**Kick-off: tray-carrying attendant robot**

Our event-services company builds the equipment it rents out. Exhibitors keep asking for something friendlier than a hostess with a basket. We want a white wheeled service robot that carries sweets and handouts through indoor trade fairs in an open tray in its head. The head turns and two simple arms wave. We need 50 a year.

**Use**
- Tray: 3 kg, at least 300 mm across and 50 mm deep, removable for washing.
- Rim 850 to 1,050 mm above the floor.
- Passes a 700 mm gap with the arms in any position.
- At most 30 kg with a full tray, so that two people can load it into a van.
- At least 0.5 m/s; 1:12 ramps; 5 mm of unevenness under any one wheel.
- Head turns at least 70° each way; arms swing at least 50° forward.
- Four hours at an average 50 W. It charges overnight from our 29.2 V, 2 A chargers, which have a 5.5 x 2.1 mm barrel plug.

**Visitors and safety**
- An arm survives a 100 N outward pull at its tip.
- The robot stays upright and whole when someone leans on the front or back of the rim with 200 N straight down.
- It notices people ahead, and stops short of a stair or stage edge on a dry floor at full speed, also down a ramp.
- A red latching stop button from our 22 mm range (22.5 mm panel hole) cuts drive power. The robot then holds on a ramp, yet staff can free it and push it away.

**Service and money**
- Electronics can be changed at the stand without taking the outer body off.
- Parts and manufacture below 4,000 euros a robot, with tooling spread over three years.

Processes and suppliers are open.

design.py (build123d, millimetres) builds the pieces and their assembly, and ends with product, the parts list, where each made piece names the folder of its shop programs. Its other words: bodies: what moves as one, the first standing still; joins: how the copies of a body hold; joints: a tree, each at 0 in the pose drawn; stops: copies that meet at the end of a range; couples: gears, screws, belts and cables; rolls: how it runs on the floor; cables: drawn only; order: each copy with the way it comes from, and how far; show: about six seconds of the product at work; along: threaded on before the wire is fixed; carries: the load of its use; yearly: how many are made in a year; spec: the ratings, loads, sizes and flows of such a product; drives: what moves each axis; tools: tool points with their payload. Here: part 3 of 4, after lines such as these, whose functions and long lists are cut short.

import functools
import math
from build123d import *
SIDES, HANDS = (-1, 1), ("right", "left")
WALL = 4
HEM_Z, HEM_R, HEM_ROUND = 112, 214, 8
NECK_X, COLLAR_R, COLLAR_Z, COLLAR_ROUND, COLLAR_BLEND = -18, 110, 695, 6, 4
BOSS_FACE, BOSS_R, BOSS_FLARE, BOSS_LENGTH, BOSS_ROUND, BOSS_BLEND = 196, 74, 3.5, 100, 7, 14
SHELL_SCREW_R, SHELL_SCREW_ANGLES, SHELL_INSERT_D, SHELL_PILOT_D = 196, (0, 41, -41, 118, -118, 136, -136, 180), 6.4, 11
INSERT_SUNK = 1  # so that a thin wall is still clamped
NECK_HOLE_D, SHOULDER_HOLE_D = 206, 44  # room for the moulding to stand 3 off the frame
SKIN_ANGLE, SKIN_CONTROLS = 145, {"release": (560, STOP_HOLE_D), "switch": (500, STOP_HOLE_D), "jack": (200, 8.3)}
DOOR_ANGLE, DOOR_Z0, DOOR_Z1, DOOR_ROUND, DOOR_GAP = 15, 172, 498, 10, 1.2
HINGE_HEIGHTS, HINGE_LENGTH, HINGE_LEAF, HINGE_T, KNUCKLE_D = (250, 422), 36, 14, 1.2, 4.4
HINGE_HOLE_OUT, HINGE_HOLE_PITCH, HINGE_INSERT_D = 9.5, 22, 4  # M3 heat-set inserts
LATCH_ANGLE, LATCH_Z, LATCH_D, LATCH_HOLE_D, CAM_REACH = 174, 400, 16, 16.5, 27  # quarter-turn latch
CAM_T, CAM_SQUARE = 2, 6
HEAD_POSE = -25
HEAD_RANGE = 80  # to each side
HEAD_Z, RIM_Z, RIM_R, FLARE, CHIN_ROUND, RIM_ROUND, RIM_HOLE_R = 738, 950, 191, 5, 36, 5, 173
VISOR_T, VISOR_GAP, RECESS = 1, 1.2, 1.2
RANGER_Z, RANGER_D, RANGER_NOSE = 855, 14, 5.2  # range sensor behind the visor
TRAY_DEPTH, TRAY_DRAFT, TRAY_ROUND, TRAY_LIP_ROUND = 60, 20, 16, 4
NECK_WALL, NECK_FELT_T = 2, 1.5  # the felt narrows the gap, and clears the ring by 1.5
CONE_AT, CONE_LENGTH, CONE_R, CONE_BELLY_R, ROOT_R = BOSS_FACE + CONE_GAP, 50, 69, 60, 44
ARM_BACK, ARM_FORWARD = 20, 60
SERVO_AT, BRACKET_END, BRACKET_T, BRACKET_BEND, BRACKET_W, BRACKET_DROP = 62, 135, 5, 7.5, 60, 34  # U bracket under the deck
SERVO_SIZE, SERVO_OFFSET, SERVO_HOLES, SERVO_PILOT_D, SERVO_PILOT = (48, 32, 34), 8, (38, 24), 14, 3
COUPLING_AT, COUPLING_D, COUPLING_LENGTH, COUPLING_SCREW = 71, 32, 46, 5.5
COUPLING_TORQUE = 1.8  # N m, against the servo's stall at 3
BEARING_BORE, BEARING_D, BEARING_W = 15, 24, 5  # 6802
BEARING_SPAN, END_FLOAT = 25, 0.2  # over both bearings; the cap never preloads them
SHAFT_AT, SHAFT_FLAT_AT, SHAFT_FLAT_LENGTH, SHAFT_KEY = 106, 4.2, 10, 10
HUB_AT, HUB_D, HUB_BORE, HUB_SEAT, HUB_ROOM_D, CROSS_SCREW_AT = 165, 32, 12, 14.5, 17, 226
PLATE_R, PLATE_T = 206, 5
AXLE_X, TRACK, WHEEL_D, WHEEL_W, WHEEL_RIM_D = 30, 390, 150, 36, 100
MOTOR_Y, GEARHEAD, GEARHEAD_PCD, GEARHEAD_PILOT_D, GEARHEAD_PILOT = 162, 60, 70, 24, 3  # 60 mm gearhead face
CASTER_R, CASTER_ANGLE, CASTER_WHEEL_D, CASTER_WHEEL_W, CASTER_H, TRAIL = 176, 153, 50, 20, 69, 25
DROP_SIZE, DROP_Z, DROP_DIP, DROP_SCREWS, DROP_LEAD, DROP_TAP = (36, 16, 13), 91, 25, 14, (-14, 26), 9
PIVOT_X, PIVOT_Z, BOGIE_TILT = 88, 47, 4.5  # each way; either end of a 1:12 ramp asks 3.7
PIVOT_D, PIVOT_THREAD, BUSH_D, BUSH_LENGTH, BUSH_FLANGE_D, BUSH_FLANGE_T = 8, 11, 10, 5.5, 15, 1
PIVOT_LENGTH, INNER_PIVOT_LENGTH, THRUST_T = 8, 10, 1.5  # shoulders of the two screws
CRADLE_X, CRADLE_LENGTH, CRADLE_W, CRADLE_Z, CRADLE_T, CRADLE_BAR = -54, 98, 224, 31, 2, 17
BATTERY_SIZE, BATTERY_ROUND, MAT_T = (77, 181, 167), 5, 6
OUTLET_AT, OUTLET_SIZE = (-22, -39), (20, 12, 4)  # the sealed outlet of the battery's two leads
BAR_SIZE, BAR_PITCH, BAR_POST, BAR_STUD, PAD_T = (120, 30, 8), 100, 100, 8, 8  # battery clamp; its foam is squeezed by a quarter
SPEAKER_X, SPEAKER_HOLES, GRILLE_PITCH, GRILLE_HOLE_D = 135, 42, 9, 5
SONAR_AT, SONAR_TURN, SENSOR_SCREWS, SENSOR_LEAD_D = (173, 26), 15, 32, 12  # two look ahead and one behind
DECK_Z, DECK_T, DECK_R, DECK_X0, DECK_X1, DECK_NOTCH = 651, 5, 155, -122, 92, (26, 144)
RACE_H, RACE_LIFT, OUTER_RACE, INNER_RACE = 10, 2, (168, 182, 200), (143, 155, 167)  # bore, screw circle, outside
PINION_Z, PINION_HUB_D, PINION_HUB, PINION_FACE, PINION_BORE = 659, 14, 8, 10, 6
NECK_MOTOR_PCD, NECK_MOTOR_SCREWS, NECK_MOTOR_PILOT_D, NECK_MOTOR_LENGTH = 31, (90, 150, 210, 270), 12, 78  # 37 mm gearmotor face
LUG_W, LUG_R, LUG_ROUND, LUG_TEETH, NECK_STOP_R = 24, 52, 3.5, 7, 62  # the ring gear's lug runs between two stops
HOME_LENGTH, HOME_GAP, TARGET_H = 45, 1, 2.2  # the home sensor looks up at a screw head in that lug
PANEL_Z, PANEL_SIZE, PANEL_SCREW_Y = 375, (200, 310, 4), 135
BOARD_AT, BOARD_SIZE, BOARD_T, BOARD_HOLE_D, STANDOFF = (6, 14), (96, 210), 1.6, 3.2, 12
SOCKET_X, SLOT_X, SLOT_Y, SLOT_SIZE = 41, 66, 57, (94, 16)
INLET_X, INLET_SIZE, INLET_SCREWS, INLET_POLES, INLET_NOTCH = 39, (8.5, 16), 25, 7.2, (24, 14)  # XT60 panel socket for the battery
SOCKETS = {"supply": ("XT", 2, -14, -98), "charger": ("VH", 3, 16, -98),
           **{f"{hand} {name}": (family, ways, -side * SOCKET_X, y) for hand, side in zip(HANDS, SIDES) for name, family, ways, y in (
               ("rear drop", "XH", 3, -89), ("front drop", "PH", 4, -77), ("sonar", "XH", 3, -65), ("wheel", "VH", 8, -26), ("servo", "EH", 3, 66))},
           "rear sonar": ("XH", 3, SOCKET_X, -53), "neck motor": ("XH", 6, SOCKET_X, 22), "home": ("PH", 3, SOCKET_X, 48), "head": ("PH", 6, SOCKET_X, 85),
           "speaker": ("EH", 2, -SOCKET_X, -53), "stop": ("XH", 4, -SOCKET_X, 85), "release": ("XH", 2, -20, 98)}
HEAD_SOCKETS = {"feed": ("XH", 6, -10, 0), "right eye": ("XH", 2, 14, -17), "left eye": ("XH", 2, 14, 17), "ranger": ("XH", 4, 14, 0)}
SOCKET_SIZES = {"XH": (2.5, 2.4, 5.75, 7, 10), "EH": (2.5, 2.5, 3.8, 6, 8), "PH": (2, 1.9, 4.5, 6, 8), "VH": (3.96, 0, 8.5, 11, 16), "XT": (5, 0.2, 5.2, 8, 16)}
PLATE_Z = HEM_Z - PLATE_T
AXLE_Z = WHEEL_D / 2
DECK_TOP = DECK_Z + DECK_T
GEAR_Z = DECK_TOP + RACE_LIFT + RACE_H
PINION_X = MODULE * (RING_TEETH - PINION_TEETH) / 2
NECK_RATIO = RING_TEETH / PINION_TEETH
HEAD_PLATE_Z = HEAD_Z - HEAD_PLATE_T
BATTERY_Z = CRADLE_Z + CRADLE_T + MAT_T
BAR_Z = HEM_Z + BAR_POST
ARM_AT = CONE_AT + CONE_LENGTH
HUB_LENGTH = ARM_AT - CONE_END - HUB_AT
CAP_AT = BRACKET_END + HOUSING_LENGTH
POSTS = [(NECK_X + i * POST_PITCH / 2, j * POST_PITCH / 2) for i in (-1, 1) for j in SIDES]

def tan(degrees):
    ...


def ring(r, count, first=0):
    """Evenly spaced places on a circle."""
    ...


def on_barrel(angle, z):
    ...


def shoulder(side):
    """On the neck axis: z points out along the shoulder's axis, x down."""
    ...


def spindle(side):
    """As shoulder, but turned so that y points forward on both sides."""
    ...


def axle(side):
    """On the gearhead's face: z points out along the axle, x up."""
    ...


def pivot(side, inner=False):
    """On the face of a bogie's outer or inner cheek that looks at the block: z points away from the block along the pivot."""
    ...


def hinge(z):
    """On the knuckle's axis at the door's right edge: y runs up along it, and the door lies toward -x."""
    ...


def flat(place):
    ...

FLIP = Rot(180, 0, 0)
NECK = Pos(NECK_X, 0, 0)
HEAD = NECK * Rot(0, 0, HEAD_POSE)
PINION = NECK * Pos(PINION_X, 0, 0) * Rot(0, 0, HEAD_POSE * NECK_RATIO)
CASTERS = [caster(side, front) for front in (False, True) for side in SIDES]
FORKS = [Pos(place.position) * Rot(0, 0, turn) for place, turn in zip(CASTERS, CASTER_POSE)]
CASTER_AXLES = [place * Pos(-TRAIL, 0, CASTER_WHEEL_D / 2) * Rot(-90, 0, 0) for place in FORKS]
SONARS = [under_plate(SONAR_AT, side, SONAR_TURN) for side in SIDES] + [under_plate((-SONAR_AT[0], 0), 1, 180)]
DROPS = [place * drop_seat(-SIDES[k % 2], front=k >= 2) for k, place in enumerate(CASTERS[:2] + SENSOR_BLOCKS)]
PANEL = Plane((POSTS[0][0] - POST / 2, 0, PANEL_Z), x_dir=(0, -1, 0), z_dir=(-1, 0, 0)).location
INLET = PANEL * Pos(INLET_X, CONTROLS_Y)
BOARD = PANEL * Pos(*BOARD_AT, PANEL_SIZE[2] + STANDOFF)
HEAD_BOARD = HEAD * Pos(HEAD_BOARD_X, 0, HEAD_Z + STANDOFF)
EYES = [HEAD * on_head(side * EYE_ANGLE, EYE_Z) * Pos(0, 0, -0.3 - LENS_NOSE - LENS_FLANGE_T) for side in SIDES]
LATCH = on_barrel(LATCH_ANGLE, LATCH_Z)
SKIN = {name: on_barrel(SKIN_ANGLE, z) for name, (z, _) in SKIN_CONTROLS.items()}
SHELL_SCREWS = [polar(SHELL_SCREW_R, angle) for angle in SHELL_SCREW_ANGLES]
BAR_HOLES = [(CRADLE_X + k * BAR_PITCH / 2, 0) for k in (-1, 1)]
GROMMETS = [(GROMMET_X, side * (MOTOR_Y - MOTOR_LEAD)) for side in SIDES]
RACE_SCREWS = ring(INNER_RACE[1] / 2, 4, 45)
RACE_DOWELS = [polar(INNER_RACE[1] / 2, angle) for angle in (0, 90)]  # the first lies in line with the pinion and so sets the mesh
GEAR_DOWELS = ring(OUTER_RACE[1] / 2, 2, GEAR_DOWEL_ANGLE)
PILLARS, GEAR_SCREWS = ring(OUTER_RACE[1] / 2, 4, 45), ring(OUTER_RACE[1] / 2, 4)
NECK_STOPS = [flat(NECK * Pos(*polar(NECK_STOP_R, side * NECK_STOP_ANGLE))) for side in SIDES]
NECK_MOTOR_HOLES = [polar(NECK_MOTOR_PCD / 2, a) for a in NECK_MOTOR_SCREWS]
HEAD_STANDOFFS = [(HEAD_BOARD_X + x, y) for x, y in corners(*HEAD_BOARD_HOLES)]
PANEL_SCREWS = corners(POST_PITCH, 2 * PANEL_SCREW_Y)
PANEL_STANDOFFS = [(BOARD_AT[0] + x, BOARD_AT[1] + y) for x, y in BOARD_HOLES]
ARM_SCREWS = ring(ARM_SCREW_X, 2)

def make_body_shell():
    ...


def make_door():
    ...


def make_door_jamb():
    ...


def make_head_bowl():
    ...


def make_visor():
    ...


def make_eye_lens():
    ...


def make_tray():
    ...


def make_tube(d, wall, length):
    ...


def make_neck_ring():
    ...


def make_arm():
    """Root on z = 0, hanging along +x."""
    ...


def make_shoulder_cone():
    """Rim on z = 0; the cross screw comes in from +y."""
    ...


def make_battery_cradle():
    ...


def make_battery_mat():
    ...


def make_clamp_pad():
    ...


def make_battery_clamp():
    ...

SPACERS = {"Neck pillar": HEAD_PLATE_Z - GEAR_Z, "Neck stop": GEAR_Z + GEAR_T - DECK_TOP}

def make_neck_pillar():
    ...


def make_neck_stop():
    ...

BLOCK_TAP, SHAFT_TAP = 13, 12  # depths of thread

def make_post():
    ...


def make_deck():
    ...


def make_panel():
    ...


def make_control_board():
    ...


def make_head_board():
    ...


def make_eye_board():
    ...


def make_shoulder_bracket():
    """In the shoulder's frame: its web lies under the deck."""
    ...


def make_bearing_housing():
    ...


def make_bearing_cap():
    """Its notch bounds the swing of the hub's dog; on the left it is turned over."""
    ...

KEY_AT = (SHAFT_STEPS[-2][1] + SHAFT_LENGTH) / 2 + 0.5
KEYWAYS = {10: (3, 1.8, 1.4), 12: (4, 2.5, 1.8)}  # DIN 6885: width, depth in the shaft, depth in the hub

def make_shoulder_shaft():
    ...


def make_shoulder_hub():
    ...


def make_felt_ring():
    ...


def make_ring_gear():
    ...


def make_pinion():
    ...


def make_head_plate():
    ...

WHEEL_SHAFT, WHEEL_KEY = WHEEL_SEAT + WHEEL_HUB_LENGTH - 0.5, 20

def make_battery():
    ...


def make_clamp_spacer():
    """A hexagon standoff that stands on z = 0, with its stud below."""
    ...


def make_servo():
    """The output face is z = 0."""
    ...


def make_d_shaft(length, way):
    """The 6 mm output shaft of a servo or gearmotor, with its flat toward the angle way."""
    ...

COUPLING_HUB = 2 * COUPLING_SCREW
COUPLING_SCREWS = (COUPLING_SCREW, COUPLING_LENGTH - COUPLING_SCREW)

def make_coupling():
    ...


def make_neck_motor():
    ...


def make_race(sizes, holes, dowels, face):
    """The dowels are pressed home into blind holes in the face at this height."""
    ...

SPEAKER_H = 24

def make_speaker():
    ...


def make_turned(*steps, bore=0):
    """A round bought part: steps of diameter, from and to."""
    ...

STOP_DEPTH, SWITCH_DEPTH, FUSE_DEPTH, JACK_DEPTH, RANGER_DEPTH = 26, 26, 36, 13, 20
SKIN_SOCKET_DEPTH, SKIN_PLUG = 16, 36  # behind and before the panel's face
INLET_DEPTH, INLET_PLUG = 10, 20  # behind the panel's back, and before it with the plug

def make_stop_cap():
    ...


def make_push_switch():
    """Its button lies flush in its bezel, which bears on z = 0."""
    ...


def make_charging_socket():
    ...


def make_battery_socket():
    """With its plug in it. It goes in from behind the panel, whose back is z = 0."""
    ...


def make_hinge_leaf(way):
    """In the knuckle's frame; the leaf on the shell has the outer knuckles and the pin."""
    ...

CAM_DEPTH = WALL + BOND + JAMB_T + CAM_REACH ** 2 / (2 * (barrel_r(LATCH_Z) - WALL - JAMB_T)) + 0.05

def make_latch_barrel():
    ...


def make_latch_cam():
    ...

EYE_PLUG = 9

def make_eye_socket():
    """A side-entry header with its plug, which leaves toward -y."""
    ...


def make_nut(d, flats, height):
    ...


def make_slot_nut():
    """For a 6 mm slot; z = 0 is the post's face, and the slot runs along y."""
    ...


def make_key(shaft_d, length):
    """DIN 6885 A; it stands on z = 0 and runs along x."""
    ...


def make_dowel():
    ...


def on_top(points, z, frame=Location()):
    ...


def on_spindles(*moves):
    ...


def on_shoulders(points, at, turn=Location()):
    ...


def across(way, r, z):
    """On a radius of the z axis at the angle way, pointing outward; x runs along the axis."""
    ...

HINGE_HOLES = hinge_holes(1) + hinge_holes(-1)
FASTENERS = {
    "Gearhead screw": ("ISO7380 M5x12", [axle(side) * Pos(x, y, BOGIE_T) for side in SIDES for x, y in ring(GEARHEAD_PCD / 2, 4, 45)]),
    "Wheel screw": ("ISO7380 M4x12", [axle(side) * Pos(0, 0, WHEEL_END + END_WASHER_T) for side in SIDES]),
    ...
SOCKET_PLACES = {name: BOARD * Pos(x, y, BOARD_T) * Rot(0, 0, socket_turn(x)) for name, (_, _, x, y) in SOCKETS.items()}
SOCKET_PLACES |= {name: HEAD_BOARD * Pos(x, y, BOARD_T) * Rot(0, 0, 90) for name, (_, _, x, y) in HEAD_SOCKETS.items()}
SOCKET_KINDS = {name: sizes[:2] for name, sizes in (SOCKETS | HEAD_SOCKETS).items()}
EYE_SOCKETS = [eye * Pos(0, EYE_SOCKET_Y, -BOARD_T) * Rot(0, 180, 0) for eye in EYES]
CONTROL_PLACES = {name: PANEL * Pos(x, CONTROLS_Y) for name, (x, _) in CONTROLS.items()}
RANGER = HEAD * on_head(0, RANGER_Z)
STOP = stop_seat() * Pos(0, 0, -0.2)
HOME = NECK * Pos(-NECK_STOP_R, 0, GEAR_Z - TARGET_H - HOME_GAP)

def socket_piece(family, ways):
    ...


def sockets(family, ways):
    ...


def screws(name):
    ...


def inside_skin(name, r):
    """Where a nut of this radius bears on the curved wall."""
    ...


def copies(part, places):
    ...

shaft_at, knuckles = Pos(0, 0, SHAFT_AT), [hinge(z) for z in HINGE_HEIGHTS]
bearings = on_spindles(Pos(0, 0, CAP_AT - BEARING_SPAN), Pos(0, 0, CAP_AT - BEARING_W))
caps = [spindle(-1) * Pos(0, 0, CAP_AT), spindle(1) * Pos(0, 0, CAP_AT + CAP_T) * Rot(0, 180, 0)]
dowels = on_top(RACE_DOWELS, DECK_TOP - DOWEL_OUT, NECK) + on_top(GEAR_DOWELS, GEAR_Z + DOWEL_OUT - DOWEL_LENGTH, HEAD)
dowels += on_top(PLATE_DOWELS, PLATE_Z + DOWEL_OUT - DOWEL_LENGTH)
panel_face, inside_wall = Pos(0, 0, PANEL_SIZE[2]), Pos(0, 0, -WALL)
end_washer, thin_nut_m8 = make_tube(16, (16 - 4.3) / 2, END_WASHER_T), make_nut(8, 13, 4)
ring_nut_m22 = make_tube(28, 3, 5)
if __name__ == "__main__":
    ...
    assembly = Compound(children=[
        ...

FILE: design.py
        Pos(SPEAKER_X, 0, HEM_Z) * make_speaker(),  # Speaker-1
        Pos(CRADLE_X, 0, CRADLE_Z) * make_battery_cradle(),  # Battery cradle-1
        Pos(CRADLE_X, 0, BATTERY_Z - MAT_T) * make_battery_mat(),  # Battery mat-1
        Pos(CRADLE_X, 0, BATTERY_Z) * make_battery(),  # Battery-1
        *copies(make_clamp_spacer(), on_top(BAR_HOLES, HEM_Z)),  # Clamp spacer
        Pos(CRADLE_X, 0, BAR_Z) * make_battery_clamp(),  # Battery clamp-1
        Pos(CRADLE_X, 0, BAR_Z - PAD_T) * make_clamp_pad(),  # Clamp pad-1
        *copies(make_post(), on_top(POSTS, HEM_Z)),  # Post
        *copies(make_slot_nut(), on_top(PANEL_SCREWS, 0, PANEL)),  # Slot nut
        PANEL * make_panel(),  # Panel-1
        *copies(make_nut(3, 5.5, STANDOFF), on_top(PANEL_STANDOFFS, PANEL_SIZE[2], PANEL) + on_top(HEAD_STANDOFFS, HEAD_Z, HEAD)),  # Standoff
        BOARD * make_control_board(),  # Control board-1
        *sockets("XT", 2),  # XT2 connector
        *sockets("VH", 3),  # VH3 connector
        *sockets("VH", 8),  # VH8 connector
        *sockets("EH", 2),  # EH2 connector
        *sockets("EH", 3),  # EH3 connector
        *sockets("PH", 3),  # PH3 connector
        *sockets("PH", 4),  # PH4 connector
        *sockets("PH", 6),  # PH6 connector
        *sockets("XH", 2),  # XH2 connector
        *sockets("XH", 3),  # XH3 connector
        *sockets("XH", 4),  # XH4 connector
        *sockets("XH", 6),  # XH6 connector
        INLET * make_battery_socket(),  # Battery socket-1
        CONTROL_PLACES["fuse"] * panel_face * make_turned((16, 0, 3), (13, 3, 12), (12, -14, 0), (10.5, -FUSE_DEPTH, -14)),  # Fuse holder-1
        CONTROL_PLACES["fuse"] * FLIP * make_nut(12, 18, 6),  # Panel nut-1
        CONTROL_PLACES["skin"] * panel_face * make_turned((24, 0, 2), (19, 2, SKIN_PLUG), (23, 4, 14), (20, -10, 0), (16, -SKIN_SOCKET_DEPTH, -10)),  # Switch socket-1
        CONTROL_PLACES["skin"] * FLIP * make_tube(26, 3, 4),  # Socket nut-1
        *copies(thin_nut_m8, [inside_skin("jack", 7.5), NECK * Pos(-NECK_STOP_R, 0, DECK_Z) * FLIP]),  # Thin nut
        Pos(0, 0, DECK_Z) * make_deck(),  # Deck-1
        *copies(make_shoulder_bracket(), on_shoulders([(0, 0)], 0)),  # Shoulder bracket
        *copies(make_servo(), on_shoulders([(0, 0)], SERVO_AT)),  # Servo
        *copies(make_d_shaft(COUPLING_AT + COUPLING_HUB - SERVO_AT, -90), on_spindles(Pos(0, 0, SERVO_AT))),  # Servo shaft
        *copies(make_coupling(), on_spindles(Pos(0, 0, COUPLING_AT))),  # Coupling
        *copies(make_bearing_housing(), on_shoulders([(0, 0)], BRACKET_END)),  # Bearing housing
        *copies(make_tube(BEARING_D, 2.8, BEARING_W), bearings),  # Bearing outer ring
        *copies(make_tube(17.9, (17.9 - BEARING_BORE) / 2, BEARING_W), bearings),  # Bearing inner ring
        *copies(make_shoulder_shaft(), on_spindles(shaft_at)),  # Shoulder shaft
        *copies(make_bearing_cap(), caps),  # Bearing cap
        *copies(make_key(HUB_BORE, SHAFT_KEY), on_spindles(shaft_at * across(-90, HUB_BORE / 2 - KEYWAYS[HUB_BORE][1], KEY_AT))),  # Shoulder key
        *copies(make_shoulder_hub(), on_spindles(Pos(0, 0, HUB_AT))),  # Shoulder hub
        *copies(make_felt_ring(), on_spindles(Pos(0, 0, BOSS_FACE))),  # Felt ring
        *copies(make_shoulder_cone(), on_spindles(Pos(0, 0, CONE_AT))),  # Shoulder cone
        *copies(make_arm(), on_shoulders([(0, 0)], ARM_AT)),  # Arm
        *copies(make_turned((5, -8, 0), bore=4), on_shoulders(ARM_SCREWS, ARM_AT, FLIP)),  # Arm insert
        Pos(NECK_X + PINION_X, 0, DECK_Z) * make_neck_motor(),  # Neck motor-1
        PINION * Pos(0, 0, DECK_Z) * make_d_shaft(PINION_Z + PINION_HUB + PINION_FACE - DECK_Z, 0),  # Neck motor shaft-1
        PINION * Pos(0, 0, PINION_Z) * make_pinion(),  # Pinion-1
        NECK * Pos(0, 0, DECK_TOP) * make_race(INNER_RACE, RACE_SCREWS, RACE_DOWELS, 0),  # Inner race-1
        HEAD * Pos(0, 0, DECK_TOP + RACE_LIFT) * make_race(OUTER_RACE, PILLARS + GEAR_SCREWS, GEAR_DOWELS, RACE_H),  # Outer race-1
        *copies(make_dowel(), dowels),  # Dowel
        HEAD * Pos(0, 0, GEAR_Z) * make_ring_gear(),  # Ring gear-1
        HOME * make_turned((8, -HOME_LENGTH, 0)),  # Home sensor-1
        *copies(make_neck_stop(), on_top(NECK_STOPS, DECK_TOP)),  # Neck stop
        *copies(make_neck_pillar(), on_top(PILLARS, GEAR_Z, HEAD)),  # Neck pillar
        HEAD * Pos(0, 0, GEAR_Z) * make_neck_ring(),  # Neck ring-1
        HEAD * Pos(0, 0, HEAD_PLATE_Z) * make_head_plate(),  # Head plate-1
        HEAD_BOARD * make_head_board(),  # Head board-1
        HEAD * make_head_bowl(),  # Head bowl-1
        HEAD * make_visor(),  # Visor-1
        *copies(make_eye_lens(), EYES),  # Eye lens
        *copies(make_eye_board(), [eye * Pos(0, 0, -BOARD_T) for eye in EYES]),  # Eye board
        *copies(make_eye_socket(), EYE_SOCKETS),  # PH2 connector
        RANGER * make_turned((RANGER_D - 0.1, -RANGER_NOSE, -RECESS - 0.3), (RANGER_D + 6, -RANGER_DEPTH, -RANGER_NOSE)),  # Head range sensor-1
        HEAD * Pos(0, 0, RIM_Z) * make_tray(),  # Tray-1
        Location() * make_body_shell(),  # Body shell-1
        *copies(make_turned((SHELL_INSERT_D, INSERT_SUNK, WALL), (10, WALL, WALL + 3), bore=5), on_top(SHELL_SCREWS, HEM_Z)),  # Shell insert
        NECK * Pos(0, 0, COLLAR_Z - WALL) * make_tube(NECK_HOLE_D, NECK_FELT_T, WALL - 1),  # Neck felt-1
        STOP * make_turned((27, 0, 3), (22, -14, 0), (20, -STOP_DEPTH, -14)),  # Stop switch-1
        STOP * make_stop_cap(),  # Stop button-1
        STOP * inside_wall * Pos(0, 0, -1.1) * FLIP * ring_nut_m22,  # Stop nut-1
        SKIN["switch"] * make_push_switch(),  # Main switch-1
        SKIN["release"] * make_push_switch(),  # Brake release-1
        *copies(ring_nut_m22, [inside_skin(name, 14) for name in ("switch", "release")]),  # Switch nut
        SKIN["jack"] * make_charging_socket(),  # Charging socket-1
        Location() * make_door_jamb(),  # Door jamb-1
        Location() * make_door(),  # Door-1
        *copies(make_hinge_leaf(1), knuckles),  # Fixed leaf
        *copies(make_hinge_leaf(-1), knuckles),  # Door leaf
        *copies(make_turned((HINGE_INSERT_D, -WALL, 0), bore=3), [place * Pos(0, 0, -0.05) for place in HINGE_HOLES]),  # Hinge insert
        LATCH * make_turned((20, 0, 3), (LATCH_D, 0.2 - CAM_DEPTH, 0), bore=10),  # Latch body-1
        LATCH * make_latch_barrel(),  # Latch barrel-1
        LATCH * make_latch_cam(),  # Latch cam-1
        LATCH * inside_wall * Pos(0, 0, -0.3) * FLIP * make_tube(LATCH_D + 5, 2.5, 3),  # Latch nut-1
        *screws("Gearhead screw"),  # Gearhead screw
        *screws("Wheel screw"),  # Wheel screw
        *screws("Cradle screw"),  # Cradle screw
        *screws("Caster screw"),  # Caster screw
        *screws("Bogie screw"),  # Bogie screw
        *screws("Spacer screw"),  # Spacer screw
        *screws("Drop screw"),  # Drop screw
        *screws("Block screw"),  # Block screw
        *screws("Buffer screw"),  # Buffer screw
        *screws("Sensor screw"),  # Sensor screw
        *screws("Speaker screw"),  # Speaker screw
        *screws("Clamp screw"),  # Clamp screw
        *screws("Post screw"),  # Post screw
        *screws("Panel screw"),  # Panel screw

        *screws("Inlet screw"),  # Inlet screw
        *screws("Standoff screw"),  # Standoff screw
        *screws("Board screw"),  # Board screw
        *screws("Servo screw"),  # Servo screw
        *screws("Housing screw"),  # Housing screw
        *screws("Servo set screw"),  # Servo set screw
        *screws("Shaft set screw"),  # Shaft set screw
        *screws("Shoulder screw"),  # Shoulder screw
        *screws("Hub screw"),  # Hub screw
        *screws("Cross screw"),  # Cross screw
        *screws("Arm screw"),  # Arm screw
        *screws("Neck motor screw"),  # Neck motor screw
        *screws("Pinion set screw"),  # Pinion set screw
        *screws("Race screw"),  # Race screw
        *screws("Gear screw"),  # Gear screw
        *screws("Neck stop screw"),  # Neck stop screw
        *screws("Target screw"),  # Target screw
        *screws("Pillar screw"),  # Pillar screw
        *screws("Bowl screw"),  # Bowl screw
        *screws("Eye screw"),  # Eye screw
        *screws("Shell screw"),  # Shell screw
        *screws("Hinge screw"),  # Hinge screw
        *screws("Latch screw"),  # Latch screw
    ])


# ---------------------------------------------------------------- The product

def xyz(place, *point):
    return [round(v, 3) for v in (place * Pos(*(point or (0, 0, 0)))).position]


def way(place, *vector):
    """A direction of this frame; its z if none is given."""
    return [round(v, 5) for v in (place * Pos(*(vector or (0, 0, 1)))).position - place.position]


def named(piece, *numbers):
    """These copies of a piece; all of them, for a screw without numbers."""
    return [f"{piece}-{n}" for n in numbers or range(1, len(FASTENERS[piece][1]) + 1)]


def span(piece, first, last):
    return named(piece, *range(first, last + 1))


def of_side(piece, k, each=1):
    """The right (k = 0) or the left (k = 1) share of a piece's copies."""
    return span(piece, k * each + 1, (k + 1) * each)


def socket_copy(name):
    alike = [other for other, kind in SOCKET_KINDS.items() if kind == SOCKET_KINDS[name]]
    return f"{socket_piece(*SOCKET_KINDS[name])}-{alike.index(name) + 1}"


def made(name, material, finish, **more):
    return {name: {"folder": name.lower().replace(" ", "_"), "material": material, "finish": finish, **more}}


def bought(name, what, finish=None, grams=None, material=None, threads=None):
    given = {"finish": finish, "grams": grams, "material": material, "threads": threads}
    return {name: {"bought": what, **{key: value for key, value in given.items() if value}}}


PITCH = {3: 0.5, 4: 0.7, 5: 0.8, 6: 1, 8: 1, 12: 1, 16: 1, 20: 1, 22: 1.5}


def thread(d, z0, z1, places=((0, 0),), male=False):
    return [{"male": male, "d": d, "pitch": PITCH[d], "from": [x, y, z0], "to": [x, y, z1]} for x, y in places]


def bought_screw(name, standard):
    if not standard.startswith("flanged"):
        return bought(name, standard, "zinc steel")
    d, length = map(int, standard.split(" M")[1].split("x"))
    return bought(name, f"flanged button head screw M{d} x {length}, ISO 7380-2", "zinc steel", threads=thread(d, 0, -length, male=True))


STEEL, SHEET_ALU, ALU, PROFILE_ALU = "mild steel S235", "aluminium 5052-H32", "aluminium 6061-T6", "aluminium 6063-T6"
WHEEL_MOTOR = "DC gear motor 24 V 30 W 3000 rpm, 40:1, 60 mm face, with spring-applied brake 24 V 3 W 0.05 N m and magnetic encoder"
WHEEL, CASTER = "drive wheel 150 x 36, grey rubber on a nylon hub, keyed bore 10", "swivel plate caster 50 x 20, ball race, grey polyurethane tread, 40 kg"
SERVO = "bus servo 12 V 1.5 A, 250:1, 1.5 N m rated, 3 N m stall, magnetic position sensor"
NECK_MOTOR = "DC gear motor 24 V 5 W, 37 mm, 30 rpm, 0.4 N m, with slip clutch and encoder"
TURNTABLE, STOP_BUTTON = "aluminium turntable ball bearing 200, with dowel holes", "emergency stop button 22 mm, short body, latching, two normally closed contacts, 24 V 3 A"
HINGE, LATCH_UNIT = "butt hinge 36 x 28, white", "quarter-turn cam latch 16 mm with detent"
PLUG_AMPS = {"XT": 15, "VH": 10, "XH": 3, "EH": 3, "PH": 2}
CONNECTORS = {(family, ways): f"{'XT30' if family == 'XT' else f'JST {family} {ways}-way'} header with plug, {PLUG_AMPS[family]} A" for family, ways in SOCKET_KINDS.values()}
PIECES = [
    made("Body shell", "PA6", "white paint"), made("Head bowl", "PA6", "white paint"), made("Door", "ABS", "white paint"), made("Door jamb", "PA6", "white plastic"),
    made("Visor", "PC", "black plastic", flexible=True),  # smoked sheet that passes infrared; it is sprung open to go round the bowl
    made("Eye lens", "acrylic", "#3a2bff plastic"), made("Tray", "PETG", "#dfeaff plastic"),
    made("Neck ring", PROFILE_ALU, "aluminium"), made("Arm", "PA12", "white paint"), made("Shoulder cone", "PA12", "black paint"),
    made("Base plate", STEEL, "grey paint"), made("Right bogie", STEEL, "zinc steel"), made("Left bogie", STEEL, "zinc steel"), made("Battery cradle", STEEL, "zinc steel"),
    made("Battery clamp", "ABS V0", "light grey plastic"), made("Battery mat", "rubber EPDM", "black rubber"), made("Clamp pad", "foam", "black rubber"),
    *[made(name, PROFILE_ALU, "aluminium") for name in SPACERS], made("Caster spacer", ALU, "aluminium"), made("Pivot block", ALU, "aluminium"),
    made("Bogie stop", ALU, "aluminium"), made("Sensor block", ALU, "aluminium"),
    made("Post", PROFILE_ALU, "aluminium"), made("Deck", SHEET_ALU, "aluminium", threads=thread(8, DECK_T, 0, [(NECK_X - NECK_STOP_R, 0)])), made("Panel", "ABS V0", "light grey plastic"),
    made("Control board", "FR4", "green plastic"), made("Head board", "FR4", "white plastic"), made("Eye board", "FR4", "white plastic"),
    made("Shoulder bracket", SHEET_ALU, "aluminium"), made("Bearing housing", ALU, "aluminium"), made("Bearing cap", SHEET_ALU, "aluminium"),
    made("Shoulder shaft", "stainless steel 303", "stainless steel"), made("Shoulder hub", ALU, "aluminium"), made("Felt ring", "felt", "dark grey felt"),
    made("Ring gear", "acetal (POM)", "black plastic"), made("Pinion", "brass C360", "brass"), made("Head plate", SHEET_ALU, "aluminium"),
    bought("Wheel motor", WHEEL_MOTOR, "dark grey paint", 1600, threads=thread(5, 0, -12, ring(GEARHEAD_PCD / 2, 4, 45))),
    bought("Wheel motor shaft", WHEEL_MOTOR, "steel", 40, threads=thread(4, WHEEL_SHAFT, WHEEL_SHAFT - SHAFT_TAP)),
    bought("Wheel hub", WHEEL, "light grey plastic", material="PA6-GF30"), bought("Tyre", WHEEL, "#8f9096 rubber", material="rubber"),
    bought("Wheel key", "parallel key DIN 6885 A 3x3x20", "steel"), bought("Shoulder key", "parallel key DIN 6885 A 4x4x10", "steel"),
    bought("End washer", "shaft end washer 4.3 x 16 x 2", "zinc steel"), bought("Edge trim", "rubber edge trim for 5 mm plate", "black rubber", material="rubber"),
    bought("Grommet", "split cable grommet 8 x 26 for 5 mm plate", "black rubber", material="rubber"),
    bought("Small grommet", "split cable grommet 4 x 12 for 5 mm plate", "black rubber", material="rubber"),
    bought("Cable grip", "split strain-relief grommet 4 x 26 for 5 mm plate", "black rubber", material="rubber"),
    bought("Caster plate", CASTER, "zinc steel", 70), bought("Caster fork", CASTER, "zinc steel", 70), bought("Caster wheel", CASTER, "#9a9aa0 plastic", 35, "TPU"),
    bought("Pivot bush", "flanged plain bearing 8 x 10 x 5.5, polymer", "dark grey plastic", material="PA6-GF30"),
    bought("Thrust washer", "thrust washer 8 x 15 x 1.5, polymer", "dark grey plastic", material="PA6-GF30"),
    *[bought(name, f"shoulder screw 8 x {length} with M6 thread", "blackened steel", threads=thread(6, 0, -PIVOT_THREAD, male=True))
      for name, length in (("Pivot screw", PIVOT_LENGTH), ("Inner pivot screw", INNER_PIVOT_LENGTH))],
    bought("Buffer", "rubber washer 8 x 20 x 3", "black rubber", material="rubber EPDM"), bought("Buffer washer", "shaft end washer 4.3 x 20 x 2", "zinc steel"),
    bought("Clamp spacer", "hexagon standoff M5 x 100, male and female", "zinc steel", threads=thread(5, 0, -BAR_STUD, male=True) + thread(5, BAR_POST, BAR_POST - BLOCK_TAP)),
    bought("Panel nut", "ISO4035 M12x1"), bought("Thin nut", "ISO4035 M8x1"), bought("Back washer", "ISO7089 M10"), bought("Dowel", "ISO2338 4x12"), bought("Hinge insert", "INSERT M3x4"),
    bought("Arm insert", "INSERT M4x8"), bought("Charging socket", "JACK 5.5x2.1"),
    bought("Bearing outer ring", "BEARING 6802"), bought("Bearing inner ring", "BEARING 6802"),
    bought("Slot nut", "T-slot nut M4 for slot 6, with spring ball", "zinc steel", threads=thread(4, -0.5, -4.6)),
    bought("Standoff", "hexagon standoff M3 x 12, tapped through", "brass", material="brass C360", threads=thread(3, 0, STANDOFF)),
    bought("Shell insert", "flanged press-in insert M5, knurled", "brass", material="brass C360", threads=thread(5, INSERT_SUNK, WALL + 3)),
    bought("Battery", "LiFePO4 battery 25.6 V 10 Ah with protection board, thermistor and XT60 lead", "black plastic", 2900, "ABS"),
    bought("Battery socket", "XT60 panel connector with plug, 30 A", "yellow plastic", 12, "PA6", threads=thread(3, 0, -4, ring(INLET_SCREWS / 2, 2, 90))),
    bought("Main switch", "latching push switch 22 mm, flush, 32 V DC 20 A", "stainless steel", 35, threads=thread(22, 0, -14, male=True)),
    bought("Brake release", "momentary push button 22 mm, flush, normally open, 32 V DC 2 A", "stainless steel", 30, threads=thread(22, 0, -14, male=True)),
    bought("Switch socket", "keyed 4-pole panel connector M20 with screw-locked plug, 20 A", "black plastic", 40, "PA6", threads=thread(20, 0, -10, male=True)),
    bought("Socket nut", "ring nut M20x1", "black plastic", 2, threads=thread(20, 0, 4)),
    bought("Fuse holder", "panel fuse holder with fuse 32 V 15 A", "black plastic", 12, threads=thread(12, 0, -14, male=True)),
    bought("Range sensor", "ultrasonic range sensor 5 V 0.1 W", "black plastic", 25, threads=thread(3, 0, -8, ring(SENSOR_SCREWS / 2, 2, 90))),
    bought("Drop sensor", "infrared time-of-flight floor sensor 5 V 0.1 W, narrow beam, 50 to 800 mm, switched output", "black plastic", 12),
    bought("Head range sensor", "infrared time-of-flight sensor 5 V 0.1 W, 8 x 8 zones over 60 degrees, I2C", "black plastic", 6),
    bought("Home sensor", "inductive proximity sensor M8 x 45, range 2 mm, NPN, 12 V 0.2 W", "stainless steel", 25, threads=thread(8, 0, -HOME_LENGTH, male=True)),
    bought("Speaker", "loudspeaker 50 mm 8 ohm 2 W", "black plastic", 75),
    bought("Servo", SERVO, "black plastic", 80), bought("Servo shaft", SERVO, "steel", 6),
    bought("Coupling", f"ball-detent safety coupling 32 x 46 with bellows, re-engaging at a single position, bores 6 and 10, set to {COUPLING_TORQUE} N m", "aluminium", 95,
           threads=[{"male": False, "d": 4, "pitch": PITCH[4], "from": [0, -COUPLING_D / 2, z], "to": [0, -r, z]} for z, r in zip(COUPLING_SCREWS, (3, 5))]),
    bought("Neck motor", NECK_MOTOR, "steel", 220, threads=thread(3, 0, -7, NECK_MOTOR_HOLES)), bought("Neck motor shaft", NECK_MOTOR, "steel", 8),
    bought("Inner race", TURNTABLE, "aluminium", 190, threads=thread(5, 0, RACE_H, RACE_SCREWS)),
    bought("Outer race", TURNTABLE, "aluminium", 250, threads=thread(5, RACE_H, 0, PILLARS + GEAR_SCREWS)),
    bought("Neck felt", "self-adhesive felt strip 3 x 1.5", "white felt", material="felt"),
    bought("Stop switch", STOP_BUTTON, "#c8141e plastic", 25, threads=thread(22, 0, -14, male=True)), bought("Stop button", STOP_BUTTON, "#e0101a plastic", 8),
    *[bought(name, "ring nut M22x1.5", "black plastic", 2, threads=thread(22, 0, 5)) for name in ("Stop nut", "Switch nut")],
    bought("Fixed leaf", HINGE, "white paint", 6), bought("Door leaf", HINGE, "white paint", 5),
    bought("Latch body", LATCH_UNIT, "white plastic", 5, threads=thread(16, 0, 0.2 - CAM_DEPTH, male=True)),
    bought("Latch barrel", LATCH_UNIT, "chrome", 7, threads=thread(4, 0.2 - CAM_DEPTH - CAM_T, 8 - CAM_DEPTH)), bought("Latch cam", "flat latch cam 27, square 6", "zinc steel", 6),
    bought("Latch nut", "ring nut M16x1", "white plastic", 1, threads=thread(16, 0, 3)),
    *[bought(socket_piece(*kind), what, "yellow plastic" if kind[0] == "XT" else "white plastic", 2, "PA6") for kind, what in CONNECTORS.items()],
    bought("PH2 connector", "JST PH 2-way side-entry header with plug, 2 A", "white plastic", 1, "PA6"),
    *[bought_screw(name, standard) for name, (standard, _) in FASTENERS.items()],
]

CASTER_NAMES = [f"{hand} {end}" for end in ("rear", "front") for hand in HANDS]
BOGIES = [f"{hand.title()} bogie-1" for hand in HANDS]
BODIES = {"frame": ["Base plate-1"]}
BODIES |= {f"{hand} wheel": [f"{piece}-{k + 1}" for piece in ("Tyre", "Wheel hub", "Wheel motor shaft", "Wheel key", "Back washer", "End washer", "Wheel screw")] for k, hand in enumerate(HANDS)}
for k, hand in enumerate(HANDS):
    BODIES[f"{hand} bogie"] = [BOGIES[k], f"Wheel motor-{k + 1}", f"Caster plate-{k + 3}", *of_side("Pivot bush", k, 2), *of_side("Gearhead screw", k, 4), *of_side("Bogie screw", k, 4)]
for k, name in enumerate(CASTER_NAMES):
    BODIES |= {f"{name} caster fork": of_side("Caster fork", k), f"{name} caster wheel": of_side("Caster wheel", k)}
for k, hand in enumerate(HANDS):
    single = ("Arm", "Shoulder cone", "Shoulder hub", "Shoulder shaft", "Shoulder key", "Coupling", "Servo shaft", "Servo set screw", "Shaft set screw", "Hub screw", "Cross screw")
    BODIES[f"{hand} arm"] = [f"{piece}-{k + 1}" for piece in single] + [f"End washer-{k + 3}"]
    BODIES[f"{hand} arm"] += [copy for piece in ("Bearing inner ring", "Arm insert", "Arm screw") for copy in of_side(piece, k, 2)]
BODIES["head"] = ["Head bowl-1", "Outer race-1", "Ring gear-1", "Neck ring-1", "Head plate-1", "Head board-1", "Visor-1", "Tray-1", "Head range sensor-1", "Cable grip-1",
                  *[copy for piece in ("Eye lens", "Eye board", "PH2 connector") for copy in span(piece, 1, 2)], *span("Neck pillar", 1, 4), *span("Dowel", 3, 4),
                  *[copy for piece in ("Standoff", "Standoff screw", "Board screw") for copy in span(piece, 7, 10)], *map(socket_copy, HEAD_SOCKETS),
                  *[copy for piece in ("Gear screw", "Target screw", "Pillar screw", "Bowl screw", "Eye screw") for copy in named(piece)]]
BODIES["neck pinion"] = ["Pinion-1", "Neck motor shaft-1", "Pinion set screw-1"]
BODIES["door"] = ["Door-1", "Latch body-1", "Latch nut-1", *span("Door leaf", 1, 2), *span("Hinge screw", 5, 8), *span("Hinge insert", 5, 8)]
BODIES["latch"] = ["Latch barrel-1", "Latch cam-1", "Latch screw-1"]

JOINS = [["Door jamb-1", "Body shell-1", "glue"], ["Neck felt-1", "Body shell-1", "glue"], ["Visor-1", "Head bowl-1", "glue"], ["Head range sensor-1", "Head bowl-1", "glue"],
         ["Tray-1", "Head bowl-1", "rests"], ["Battery mat-1", "Battery cradle-1", "glue"], ["Clamp pad-1", "Battery clamp-1", "glue"],
         ["Edge trim-1", "Base plate-1", "snap"], ["Grommet-3", "Deck-1", "snap"], ["Cable grip-1", "Head plate-1", "snap"],
         *[[copy, "Body shell-1", "press"] for copy in span("Shell insert", 1, len(SHELL_SCREWS))],  # the knurl stands 0.25 proud and is drawn smooth
         *[[f"Hinge insert-{n}", "Body shell-1" if n <= 4 else "Door-1", "press"] for n in range(1, 9)],  # knurled inserts, pressed in hot
         *[[copy, "Base plate-1", "snap"] for copy in span("Small grommet", 1, len(DROPS))],
         *[[socket_copy(name), "Control board-1" if name in SOCKETS else "Head board-1", "solder"] for name in SOCKET_KINDS]]
for k, n in enumerate((1, 2)):
    JOINS += [[f"Felt ring-{n}", "Body shell-1", "glue"], [f"Eye lens-{n}", "Head bowl-1", "glue"], [f"PH2 connector-{n}", f"Eye board-{n}", "solder"],
              [f"Grommet-{n}", "Base plate-1", "snap"], *[[copy, BOGIES[k], "press"] for copy in of_side("Pivot bush", k, 2)],
              [f"Buffer-{n}", f"Bogie stop-{n}", "glue"], [f"Buffer-{n + 2}", f"Buffer washer-{n}", "glue"],
              *[[copy, f"Pivot block-{n}", "press"] for copy in of_side("Dowel", k + 2, 2)],
              [f"Dowel-{n}", "Inner race-1", "press"], [f"Dowel-{n + 2}", "Outer race-1", "press"],
              *[[copy, f"Shoulder shaft-{n}", "press"] for copy in of_side("Bearing inner ring", k, 2)],
              *[[copy, f"Arm-{n}", "press"] for copy in of_side("Arm insert", k, 2)]]  # knurled inserts, pressed in hot


def turning(name, on, place, axis, **more):
    return {"name": name, "type": "hinge", "on": on, "moves": more.pop("moves", name), "at": xyz(place), "axis": axis, **more}


DOOR_SWING = 175
CASTER_BODIES = ["frame", "frame", *[f"{hand} bogie" for hand in HANDS]]
JOINTS = [*[turning(f"{hand} bogie", "frame", pivot(side), [0, 1, 0], range=[-BOGIE_TILT, BOGIE_TILT]) for hand, side in zip(HANDS, SIDES)],  # they tilt only as the floor does
          *[turning(f"{hand} wheel", f"{hand} bogie", axle(side), [0, 1, 0]) for hand, side in zip(HANDS, SIDES)],
          *[turning(f"{name} swivel", on, fork * Pos(0, 0, CASTER_H - 7), [0, 0, 1], moves=f"{name} caster fork") for name, on, fork in zip(CASTER_NAMES, CASTER_BODIES, FORKS)],
          *[turning(f"{name} caster wheel", f"{name} caster fork", place, way(place)) for name, place in zip(CASTER_NAMES, CASTER_AXLES)],
          *[turning(f"{hand} shoulder", "frame", shoulder(side) * Pos(0, 0, CAP_AT - BEARING_SPAN / 2), way(shoulder(side), 0, 0, -side), moves=f"{hand} arm", range=[-ARM_BACK, ARM_FORWARD])
            for hand, side in zip(HANDS, SIDES)],
          turning("head turn", "frame", NECK * Pos(0, 0, GEAR_Z), [0, 0, 1], moves="head", range=[-HEAD_RANGE - HEAD_POSE, HEAD_RANGE - HEAD_POSE]),
          turning("neck pinion", "frame", PINION * Pos(0, 0, DECK_Z), [0, 0, 1]),
          turning("door", "frame", hinge(HINGE_HEIGHTS[0]), way(hinge(HINGE_HEIGHTS[0]), 0, 1, 0), range=[0, DOOR_SWING], after={"latch": 90}, holds_by=["Latch cam-1", "Door jamb-1"]),
          turning("latch", "door", LATCH, way(LATCH), range=[0, 90], holds_by=["Latch body-1", "Latch barrel-1"])]

DRIVES = [*[{"joint": f"{hand} wheel", "by": [f"Wheel motor-{k + 1}", f"Wheel motor shaft-{k + 1}"], "rated": 2.7, "peak": 5, "speed": 450, "brake": True} for k, hand in enumerate(HANDS)],
          *[{"joint": f"{hand} shoulder", "by": [f"Servo-{k + 1}", f"Servo shaft-{k + 1}"], "rated": 1.5, "peak": COUPLING_TORQUE, "speed": 60} for k, hand in enumerate(HANDS)],
          {"joint": "head turn", "by": ["Neck motor-1", "Neck motor shaft-1"], "rated": 2, "peak": 4, "speed": 30}]


def lead(d, finish, *path, body="frame"):
    """A cable along straight runs between the points of path, with bends of 3.3 diameters' radius."""
    points = [Vector(*point) for point in path]
    runs = [(b - a).normalized() for a, b in zip(points, points[1:])]
    through = [(points[0], runs[0])]
    for corner, before, after in zip(points[1:], runs, runs[1:]):
        back = max(3.3 * d * tan(before.get_angle(after) / 2), 2 * d)
        through += [(corner - before * back, before), (corner + after * back, after)]
    through.append((points[-1], runs[-1]))
    return {"d": d, "finish": finish, "through": [[body, [round(v, 2) for v in at], [round(v, 4) for v in heading]] for at, heading in through]}


def plug(name, across=0, above=0):
    return xyz(SOCKET_PLACES[name], across, 0, SOCKET_SIZES[SOCKET_KINDS[name][0]][-1] + above)


def through_panel(name, d, rise=0, across=0):
    """From a plug of the control board, round and forward through the panel's nearer slot, which it passes higher up by rise."""
    _, _, x, y = SOCKETS[name]
    bend, slot = plug(name, across, 3.3 * d + 3), xyz(BOARD, math.copysign(SLOT_X, x), y + rise, 0)[1:]
    return [plug(name, across), bend, (bend[0], *slot), (PANEL.position.X + 38, *slot)]


def board_lead(name, d, end, rise=0, across=0, by=(), last=()):
    """From the control board to a place that the lead reaches straight from above or below, and on to the points of last."""
    path = through_panel(name, d, rise, across)
    level = path[-1][2]
    return lead(d, "black rubber", *path, *[(x, y, level) for x, y in by], (*end[:2], level), end, *last)


def tag(name, x=0, y=0):
    """A terminal behind the panel."""
    depth = {"skin": SKIN_SOCKET_DEPTH - PANEL_SIZE[2], "fuse": FUSE_DEPTH - PANEL_SIZE[2], "inlet": INLET_DEPTH}[name]
    return xyz(CONTROL_PLACES.get(name, INLET), x, y, -depth)


def power_leads():
    """Battery, its socket, fuse and the main switch's two poles of the switch socket to the board; and the charger's two poles through the board back to the fuse."""
    def loop(d, colour, start, end, x):
        return lead(d, f"{colour} plastic", *start, (x, *start[-1][1:]), (x, *end[-1][1:]), *end[::-1])

    feed = lambda name, d, rise, across: through_panel(name, d, rise, across)[:-1]
    leads, pole = [], INLET_POLES / 2
    for k, colour in ((1, "red"), (-1, "black")):  # the battery's own leads pass under the panel, and are plugged in from the door
        outlet, end = (CRADLE_X + OUTLET_AT[0] - 5 * k, OUTLET_AT[1], BATTERY_Z + BATTERY_SIZE[2] + OUTLET_SIZE[2]), xyz(INLET, 0, k * pole, INLET_PLUG)
        low, x = PANEL_Z - PANEL_SIZE[1] / 2 + 6 - 3 * k, end[0] - 18 - 3 * k
        leads.append(lead(3.2, f"{colour} plastic", outlet, (*outlet[:2], low), (x, end[1], low), (x, *end[1:]), end))
    return leads + [loop(3.2, "red", [tag("inlet", y=pole)], [tag("fuse", y=3)], -70), loop(3.2, "red", [tag("fuse", -2, -3)], [tag("skin", 4, -4)], -70),
                    loop(3.2, "red", feed("supply", 3.2, 2, 2.5), [tag("skin", -4, -4)], -70), loop(3.2, "black", feed("supply", 3.2, 8, -2.5), [tag("inlet", y=-pole)], -50),
                    loop(2, "red", feed("charger", 2, 13, 4), [tag("skin", -4, 4)], -94), loop(2, "black", feed("charger", 2, 8, 0), [tag("skin", 4, 4)], -80),
                    loop(3.2, "red", feed("charger", 3.2, 2, -4), [tag("fuse", 2, -3)], -35)]


def skin_leads():
    """They hang in the shell on the door's side of the panel, and are plugged in through the door once the shell is on."""
    ends = [[xyz(CONTROL_PLACES["skin"], 0, y, PANEL_SIZE[2] + SKIN_PLUG + out) for out in (0, 21)] for y in (3, -4)]
    switch, jack = xyz(SKIN["switch"], 0, -10, 5 - SWITCH_DEPTH), [xyz(SKIN["jack"], 0, 0, -JACK_DEPTH - out) for out in (15, 0)]
    stop, release, beside = plug("stop", above=16), plug("release", above=12), [xyz(SKIN["release"], x, 0, 5 - SWITCH_DEPTH) for x in (30, 10)]
    aside = Vector(ends[0][1]) + (0, 42, 0)
    return [lead(6, "black rubber", *ends[0], aside, xyz(on_barrel(SKIN_ANGLE, aside.Z + 15), 0, 0, 5 - SWITCH_DEPTH), switch),
            lead(4, "black rubber", *ends[1], (*jack[0][:2], ends[1][1][2]), *jack),
            lead(3, "black rubber", plug("release"), release, (*release[:2], beside[0][2]), *beside),
            lead(4, "yellow plastic", plug("stop"), stop, (*stop[:2], 590), xyz(STOP, 0, 0, -STOP_DEPTH - 30), xyz(STOP, 0, 0, -STOP_DEPTH))]


def drop_lead(k):
    """From the board down through the plate, and in to the sensor's flank. The two front sensors of a side share a plug."""
    side, sensor = SIDES[k % 2], [xyz(DROPS[k], DROP_LEAD[0], 0, out) for out in (DROP_LEAD[1], DROP_SIZE[2] + 2)]
    if k >= 2:
        rise = 2 if k >= 4 else -2
        return board_lead(f"{HANDS[k % 2]} front drop", 3, sensor[0], rise, -side * rise, by=[(96, side * 66)], last=sensor[1:])
    name = f"{HANDS[k]} rear drop"
    bend = plug(name, above=13)
    return lead(3, "black rubber", plug(name), bend, (bend[0], side * 85, bend[2]), (*sensor[0][:2], bend[2]), *sensor)


def cables():
    home, rear, boss = through_panel("home", 3)[:-1], plug("rear sonar"), xyz(SONARS[2], 0, 0, PLATE_T + 3)
    aside = rear[1] - 22
    leads = power_leads() + skin_leads() + [drop_lead(k) for k in range(len(DROPS))] + [
        board_lead("speaker", 2.5, (SPEAKER_X, 0, HEM_Z + SPEAKER_H)),
        board_lead("neck motor", 4.5, (NECK_X + PINION_X, 0, DECK_Z - NECK_MOTOR_LENGTH), rise=18),
        lead(3, "black rubber", *home, (HOME.position.X, *home[-1][1:]), (*flat(HOME), home[-1][2]), xyz(HOME, 0, 0, -HOME_LENGTH)),
        lead(3, "black rubber", rear, (boss[0], *rear[1:]), (boss[0], aside, rear[2]), (boss[0], aside, DOOR_Z0 - 20), (*boss[:2], DOOR_Z0 - 20), boss),
    ]
    for k, (hand, side) in enumerate(zip(HANDS, SIDES)):
        # A motor's lead slides in its grommet, and bends with the bogie
        wheel, y = board_lead(f"{hand} wheel", 6, (*GROMMETS[k], PLATE_Z - 2), rise=-33), GROMMETS[k][1]
        wheel["through"] += lead(6, "black rubber", (AXLE_X + 32, y, AXLE_Z), (AXLE_X + 27, y, AXLE_Z), body=f"{hand} bogie")["through"]
        leads += [wheel, board_lead(f"{hand} sonar", 3, xyz(SONARS[k], 0, 0, PLATE_T + 3)),
                  board_lead(f"{hand} servo", 3.5, xyz(shoulder(side), SERVO_SIZE[0] / 2 - SERVO_OFFSET, 0, SERVO_AT - SERVO_SIZE[2] / 2))]
        bend = xyz(EYE_SOCKETS[k], 0, -80, 2.4)
        leads.append(lead(2.5, "black rubber", plug(f"{hand} eye"), (*plug(f"{hand} eye")[:2], bend[2]), bend, xyz(EYE_SOCKETS[k], 0, -EYE_PLUG, 2.4), body="head"))
    bend = xyz(RANGER, 0, 0, -RANGER_DEPTH - 30)
    leads.append(lead(3, "black rubber", plug("ranger"), (*plug("ranger")[:2], bend[2] - 40), bend, xyz(RANGER, 0, 0, -RANGER_DEPTH), body="head"))
    # The head's cable climbs the neck axis, where it twists over its whole free length
    neck, top = board_lead("head", 4, (NECK_X, 0, DECK_Z - 60), rise=11), plug("feed", above=25)
    neck["through"] += lead(4, "black rubber", (NECK_X, 0, HEAD_Z + 10), (NECK_X, 0, top[2]), top, plug("feed"), body="head")["through"]
    return leads + [neck]


UPWARD, DOWNWARD, BEHIND, AHEAD = [0, 0, 1], [0, 0, -1], [-1, 0, 0], [1, 0, 0]


def put(copies, source=None, travel=40, **more):
    copies = [copies] if isinstance(copies, str) else copies
    return {"put": copies, **({"from": source, "travel": travel} if source else {}), **more}


def drive_in(name, *numbers):
    """Screws that lie parallel, each along its own axis."""
    standard, places = FASTENERS[name]
    return put(named(name, *numbers), way(places[numbers[0] - 1 if numbers else 0]), int(standard.split("x")[-1]) + 10)


def group(name, steps, source, travel):
    """Built aside, then put in as one."""
    return [{"group": name, "steps": steps}, put(f"@{name}", source, travel)]


def dressed(name, number, collars, travel):
    """A screw that gets its washer or sleeve on the bench, and carries it in."""
    place = FASTENERS[name][1][number - 1]
    steps = [put(f"{name}-{number}"), *[put(copy, way(place, 0, 0, -1), 30) for copy in collars]]
    return group(f"{name.lower()} {number}", steps, way(place), travel)


def caster_steps(name, numbers, n):
    """A caster and its screws; the fork is swivelled aside for the driver."""
    outward = lambda m: [round(1.3 * v, 2) for v in FASTENERS[name][1][m - 1].position - CASTERS[n - 1].position][:2]
    return [put([f"Caster {part}-{n}" for part in ("plate", "fork", "wheel")], DOWNWARD), *[put(f"{name}-{m}", path=[[0, 0, -12.5], [*outward(m), 0]]) for m in numbers]]


def drop_steps(k):
    """Each drop sensor goes on its block on the bench, and so does each rear caster."""
    n = k + 1
    block = [put(f"Caster spacer-{n}"), *caster_steps("Caster screw", range(4 * k + 1, 4 * k + 5), n)] if k < 2 else [put(f"Sensor block-{n - 2}")]
    return group(f"sensor unit {n}", [*block, put(f"Drop sensor-{n}", way(DROPS[k]), 10), drive_in("Drop screw", 2 * n - 1, 2 * n)], DOWNWARD, 40)


def bogie_steps(k):
    """Each bogie is built on the bench round its pivot block, whose dowels then locate it under the plate."""
    n, out, inward, four = k + 1, way(axle(SIDES[k])), way(axle(SIDES[k]), 0, 0, -1), range(4 * k + 1, 4 * k + 5)
    block, screw = [put(f"Pivot block-{n}"), put(of_side("Dowel", k + 2, 2), UPWARD, 15)], [put(f"Pivot screw-{n}"), put(f"Thrust washer-{n}", inward, 30)]
    unit = [put(BOGIES[k]), put(f"Pivot bush-{2 * n - 1}", inward, 10), put(f"Pivot bush-{2 * n}", out, 10), *caster_steps("Bogie screw", four, n + 2),
            *group(f"{HANDS[k]} block", block, UPWARD, 80), *group(f"{HANDS[k]} pivot screw", screw, out, 30), put(f"Inner pivot screw-{n}", inward, 30),
            put([f"Wheel motor-{n}", f"Wheel motor shaft-{n}"], inward, 50), drive_in("Gearhead screw", *four), put(f"Back washer-{n}", out), put(f"Wheel key-{n}", UPWARD, 10),
            put([f"Wheel hub-{n}", f"Tyre-{n}"], out, 60), *dressed("Wheel screw", n, [f"End washer-{n}"], 30)]
    return [put(f"Bogie stop-{n}", DOWNWARD), drive_in("Block screw", n + 4), put(f"Buffer-{n}", DOWNWARD, 25), *group(f"{HANDS[k]} bogie", unit, DOWNWARD, 130),
            drive_in("Block screw", 2 * n - 1, 2 * n), *dressed("Buffer screw", n, [f"Buffer washer-{n}", f"Buffer-{n + 2}"], 25)]


def board_steps(board, names, numbers, out):
    """Standoffs on the plate at hand, then the board with its headers."""
    soldered = [put(board), put([socket_copy(name) for name in names], out, 20)]
    return [put(named("Standoff", *numbers), out), drive_in("Standoff screw", *numbers), *group(board[:-2].lower(), soldered, out, 30), drive_in("Board screw", *numbers)]


def shoulder_steps(k):
    n, out, inward, back = k + 1, way(spindle(SIDES[k])), way(spindle(SIDES[k]), 0, 0, -1), way(spindle(SIDES[k]), 0, -1, 0)
    bearing = lambda m: [f"Bearing inner ring-{m}", f"Bearing outer ring-{m}"]
    four = range(4 * k + 1, 4 * k + 5)
    shaft = [put(f"Shoulder shaft-{n}"), put(bearing(2 * n - 1), inward, 55), put(bearing(2 * n), out, 30), put(f"Shoulder key-{n}", back, 10)]
    unit = [put(f"Shoulder bracket-{n}"), put(f"Coupling-{n}", back, 50),
            put([f"Servo-{n}", f"Servo shaft-{n}"], inward, 30), drive_in("Servo screw", *four), put(f"Bearing housing-{n}", out, 20), *group(f"{HANDS[k]} shaft", shaft, out, 80),
            put(f"Bearing cap-{n}", out, 30), drive_in("Housing screw", *four), drive_in("Servo set screw", n), drive_in("Shaft set screw", n)]
    return [*group(f"{HANDS[k]} shoulder", unit, DOWNWARD, 30), drive_in("Shoulder screw", *four)]


def shell_steps():
    """No fastener of the door is held inside the shell: the door comes latched to its jamb, which it locates for bonding, and the hinges are screwed on from outside."""
    inserts = lambda first: [put(f"Hinge insert-{n}", way(HINGE_HOLES[n - 1]), 10) for n in range(first, first + 4)]
    door = [put("Door-1"), *inserts(5), put("Door jamb-1", AHEAD, 20), put(["Latch body-1", "Latch barrel-1"], way(LATCH), 20),
            *[put(copy, way(LATCH, 0, 0, -1), 20) for copy in ("Latch nut-1", "Latch cam-1", "Latch screw-1")]]
    neck = [NECK_X - STOP.position.X, -STOP.position.Y, 0]
    controls = []
    for name, copy, nut in (("switch", "Main switch-1", "Switch nut-1"), ("release", "Brake release-1", "Switch nut-2"), ("jack", "Charging socket-1", "Thin nut-1")):
        controls += [put(copy, way(SKIN[name]), SWITCH_DEPTH + 5), put(nut, path=[[80 * v for v in way(SKIN[name], 0, 0, -1)], [0, 0, -SKIN_CONTROLS[name][0]]])]
    shell = [put("Body shell-1"), *[put(f"Shell insert-{n}", path=[[0, 0, 8], [round(-0.3 * x, 1), round(-0.3 * y, 1), 0], [0, 0, -40]]) for n, (x, y) in enumerate(SHELL_SCREWS, 1)], put("Neck felt-1", UPWARD, 10),
             put(["Stop switch-1", "Stop button-1"], way(STOP), STOP_DEPTH + 5), put("Stop nut-1", path=[[STOP_DEPTH * v for v in way(STOP, 0, 0, -1)], [round(v, 1) for v in neck], [0, 0, 80]]),
             *controls, *inserts(1), {"group": "door", "steps": door}, put("@door", path=[[90, 0, 0], [0, 0, -DOOR_Z1]]),
             *[put([f"Fixed leaf-{n}", f"Door leaf-{n}"], way(hinge(z)), 10) for n, z in enumerate(HINGE_HEIGHTS, 1)], *[drive_in("Hinge screw", n) for n in range(1, 9)]]
    return [*group("shell", shell, UPWARD, HEAD_Z - HEM_Z + 10), drive_in("Shell screw")]


def arm_steps(k):
    n, out, inward = k + 1, way(shoulder(SIDES[k])), way(shoulder(SIDES[k]), 0, 0, -1)
    arm = [put(f"Arm-{n}"), put(of_side("Arm insert", k, 2), inward, 12), put(f"Shoulder cone-{n}", inward, 20), drive_in("Arm screw", 2 * n - 1, 2 * n)]
    return [put(f"Shoulder hub-{n}", out, 50), *dressed("Hub screw", n, [f"End washer-{n + 2}"], HUB_LENGTH + 10), put(f"Felt ring-{n}", out, 60),
            *group(f"{HANDS[k]} arm", arm, out, 60), put(f"Cross screw-{n}", way(spindle(SIDES[k]), 0, 1, 0), 60)]


def head_steps():
    plate = [put("Head plate-1"), put("Cable grip-1", UPWARD, 10), *board_steps("Head board-1", HEAD_SOCKETS, range(7, 11), UPWARD)]
    bowl = [put("Head bowl-1"), put("Visor-1", way(HEAD, 1, 0, 0), 300), put("Head range sensor-1", way(RANGER, 0, 0, -1), 15)]
    for n, eye in enumerate(EYES, 1):
        inward = way(eye, 0, 0, -1)
        bowl += group(f"{HANDS[n - 1]} eye", [put(f"Eye board-{n}"), put(f"PH2 connector-{n}", inward, 10), put(f"Eye lens-{n}", way(eye), 10), drive_in("Eye screw", 2 * n - 1, 2 * n)], inward, 20)
    return [put(span("Neck pillar", 1, 4), UPWARD), put("Neck ring-1", UPWARD, 80), *group("head plate", plate, UPWARD, 30), drive_in("Pillar screw"),
            *group("head bowl", bowl, UPWARD, 50), drive_in("Bowl screw"), put("Tray-1", UPWARD, TRAY_DEPTH + 10)]


def order():
    # The rear posts are screwed to the panel first, which clocks them
    posts = [put("Post-1", AHEAD), put("Post-2", AHEAD), put(named("Slot nut", 1, 3), DOWNWARD, 150), put(named("Slot nut", 2, 4), UPWARD, 150), drive_in("Panel screw")]
    panel = [put("Panel-1"), put("Battery socket-1", AHEAD), drive_in("Inlet screw"), put(["Fuse holder-1", "Switch socket-1"], BEHIND, 45),
             put(["Panel nut-1", "Socket nut-1"], AHEAD), *board_steps("Control board-1", SOCKETS, range(1, 7), BEHIND), *posts]
    turntable = [put(["Inner race-1", "Outer race-1"]), put(span("Dowel", 1, 2), DOWNWARD, 15), put(span("Dowel", 3, 4), UPWARD, 15)]
    deck = [put("Deck-1"), *group("turntable", turntable, UPWARD, 30), drive_in("Race screw"), put(["Neck motor-1", "Neck motor shaft-1"], DOWNWARD), drive_in("Neck motor screw"),
            put("Pinion-1", UPWARD), drive_in("Pinion set screw"), *group("ring gear", [put("Ring gear-1"), drive_in("Target screw")], UPWARD, 40), drive_in("Gear screw"),
            put("Grommet-3", UPWARD, 10), put("Home sensor-1", DOWNWARD), put("Thin nut-2", DOWNWARD, HOME_LENGTH),
            *dressed("Neck stop screw", 1, ["Neck stop-1"], 35), *dressed("Neck stop screw", 2, ["Neck stop-2"], 35), *shoulder_steps(0), *shoulder_steps(1)]
    return [put("Base plate-1"), put(span("Grommet", 1, 2) + span("Small grommet", 1, len(DROPS)) + ["Edge trim-1"], UPWARD, 10),
            *[step for k in range(len(DROPS)) for step in drop_steps(k)], drive_in("Spacer screw"),
            put(span("Range sensor", 1, len(SONARS)), DOWNWARD), drive_in("Sensor screw"), *bogie_steps(0), *bogie_steps(1), put("Speaker-1", UPWARD), drive_in("Speaker screw"),
            *group("cradle", [put("Battery cradle-1"), put("Battery mat-1", UPWARD)], DOWNWARD, 90), drive_in("Cradle screw"), put(span("Clamp spacer", 1, 2), UPWARD), put("Battery-1", UPWARD, 180),
            *group("clamp", [put("Battery clamp-1"), put("Clamp pad-1", DOWNWARD)], UPWARD, 30), drive_in("Clamp screw"),
            *group("panel", panel, UPWARD, 40), put(span("Post", 3, 4), UPWARD), drive_in("Post screw", 1, 2, 3, 4),
            *group("deck", deck, UPWARD, 100), drive_in("Post screw", 5, 6, 7, 8), *shell_steps(), *arm_steps(0), *arm_steps(1), *head_steps()]


product = {
    "name": "Serving robot with a tray head",
    "yearly": 50,
    "pieces": {name: piece for entry in PIECES for name, piece in entry.items()},
    "bodies": BODIES,
    "joins": JOINS,
    "joints": JOINTS,

    "stops": [*[{"joint": f"{hand} bogie", "at": at, "between": [BOGIES[k], f"Buffer-{k + first}"]} for k, hand in enumerate(HANDS) for at, first in ((-BOGIE_TILT, 1), (BOGIE_TILT, 3))],
              {"joint": "door", "at": 0, "between": ["Door-1", "Door jamb-1"]}],
    "couples": [{"follows": "neck pinion", "drive": "head turn", "ratio": NECK_RATIO, "between": ["Pinion-1", "Ring gear-1"]}],
    "rolls": {"along": [1, 0, 0], "wheels": [["right wheel", "Tyre-1"], ["left wheel", "Tyre-2"], *[[f"{name} caster wheel", f"Caster wheel-{n}"] for n, name in enumerate(CASTER_NAMES, 1)]]},
    "drives": DRIVES,
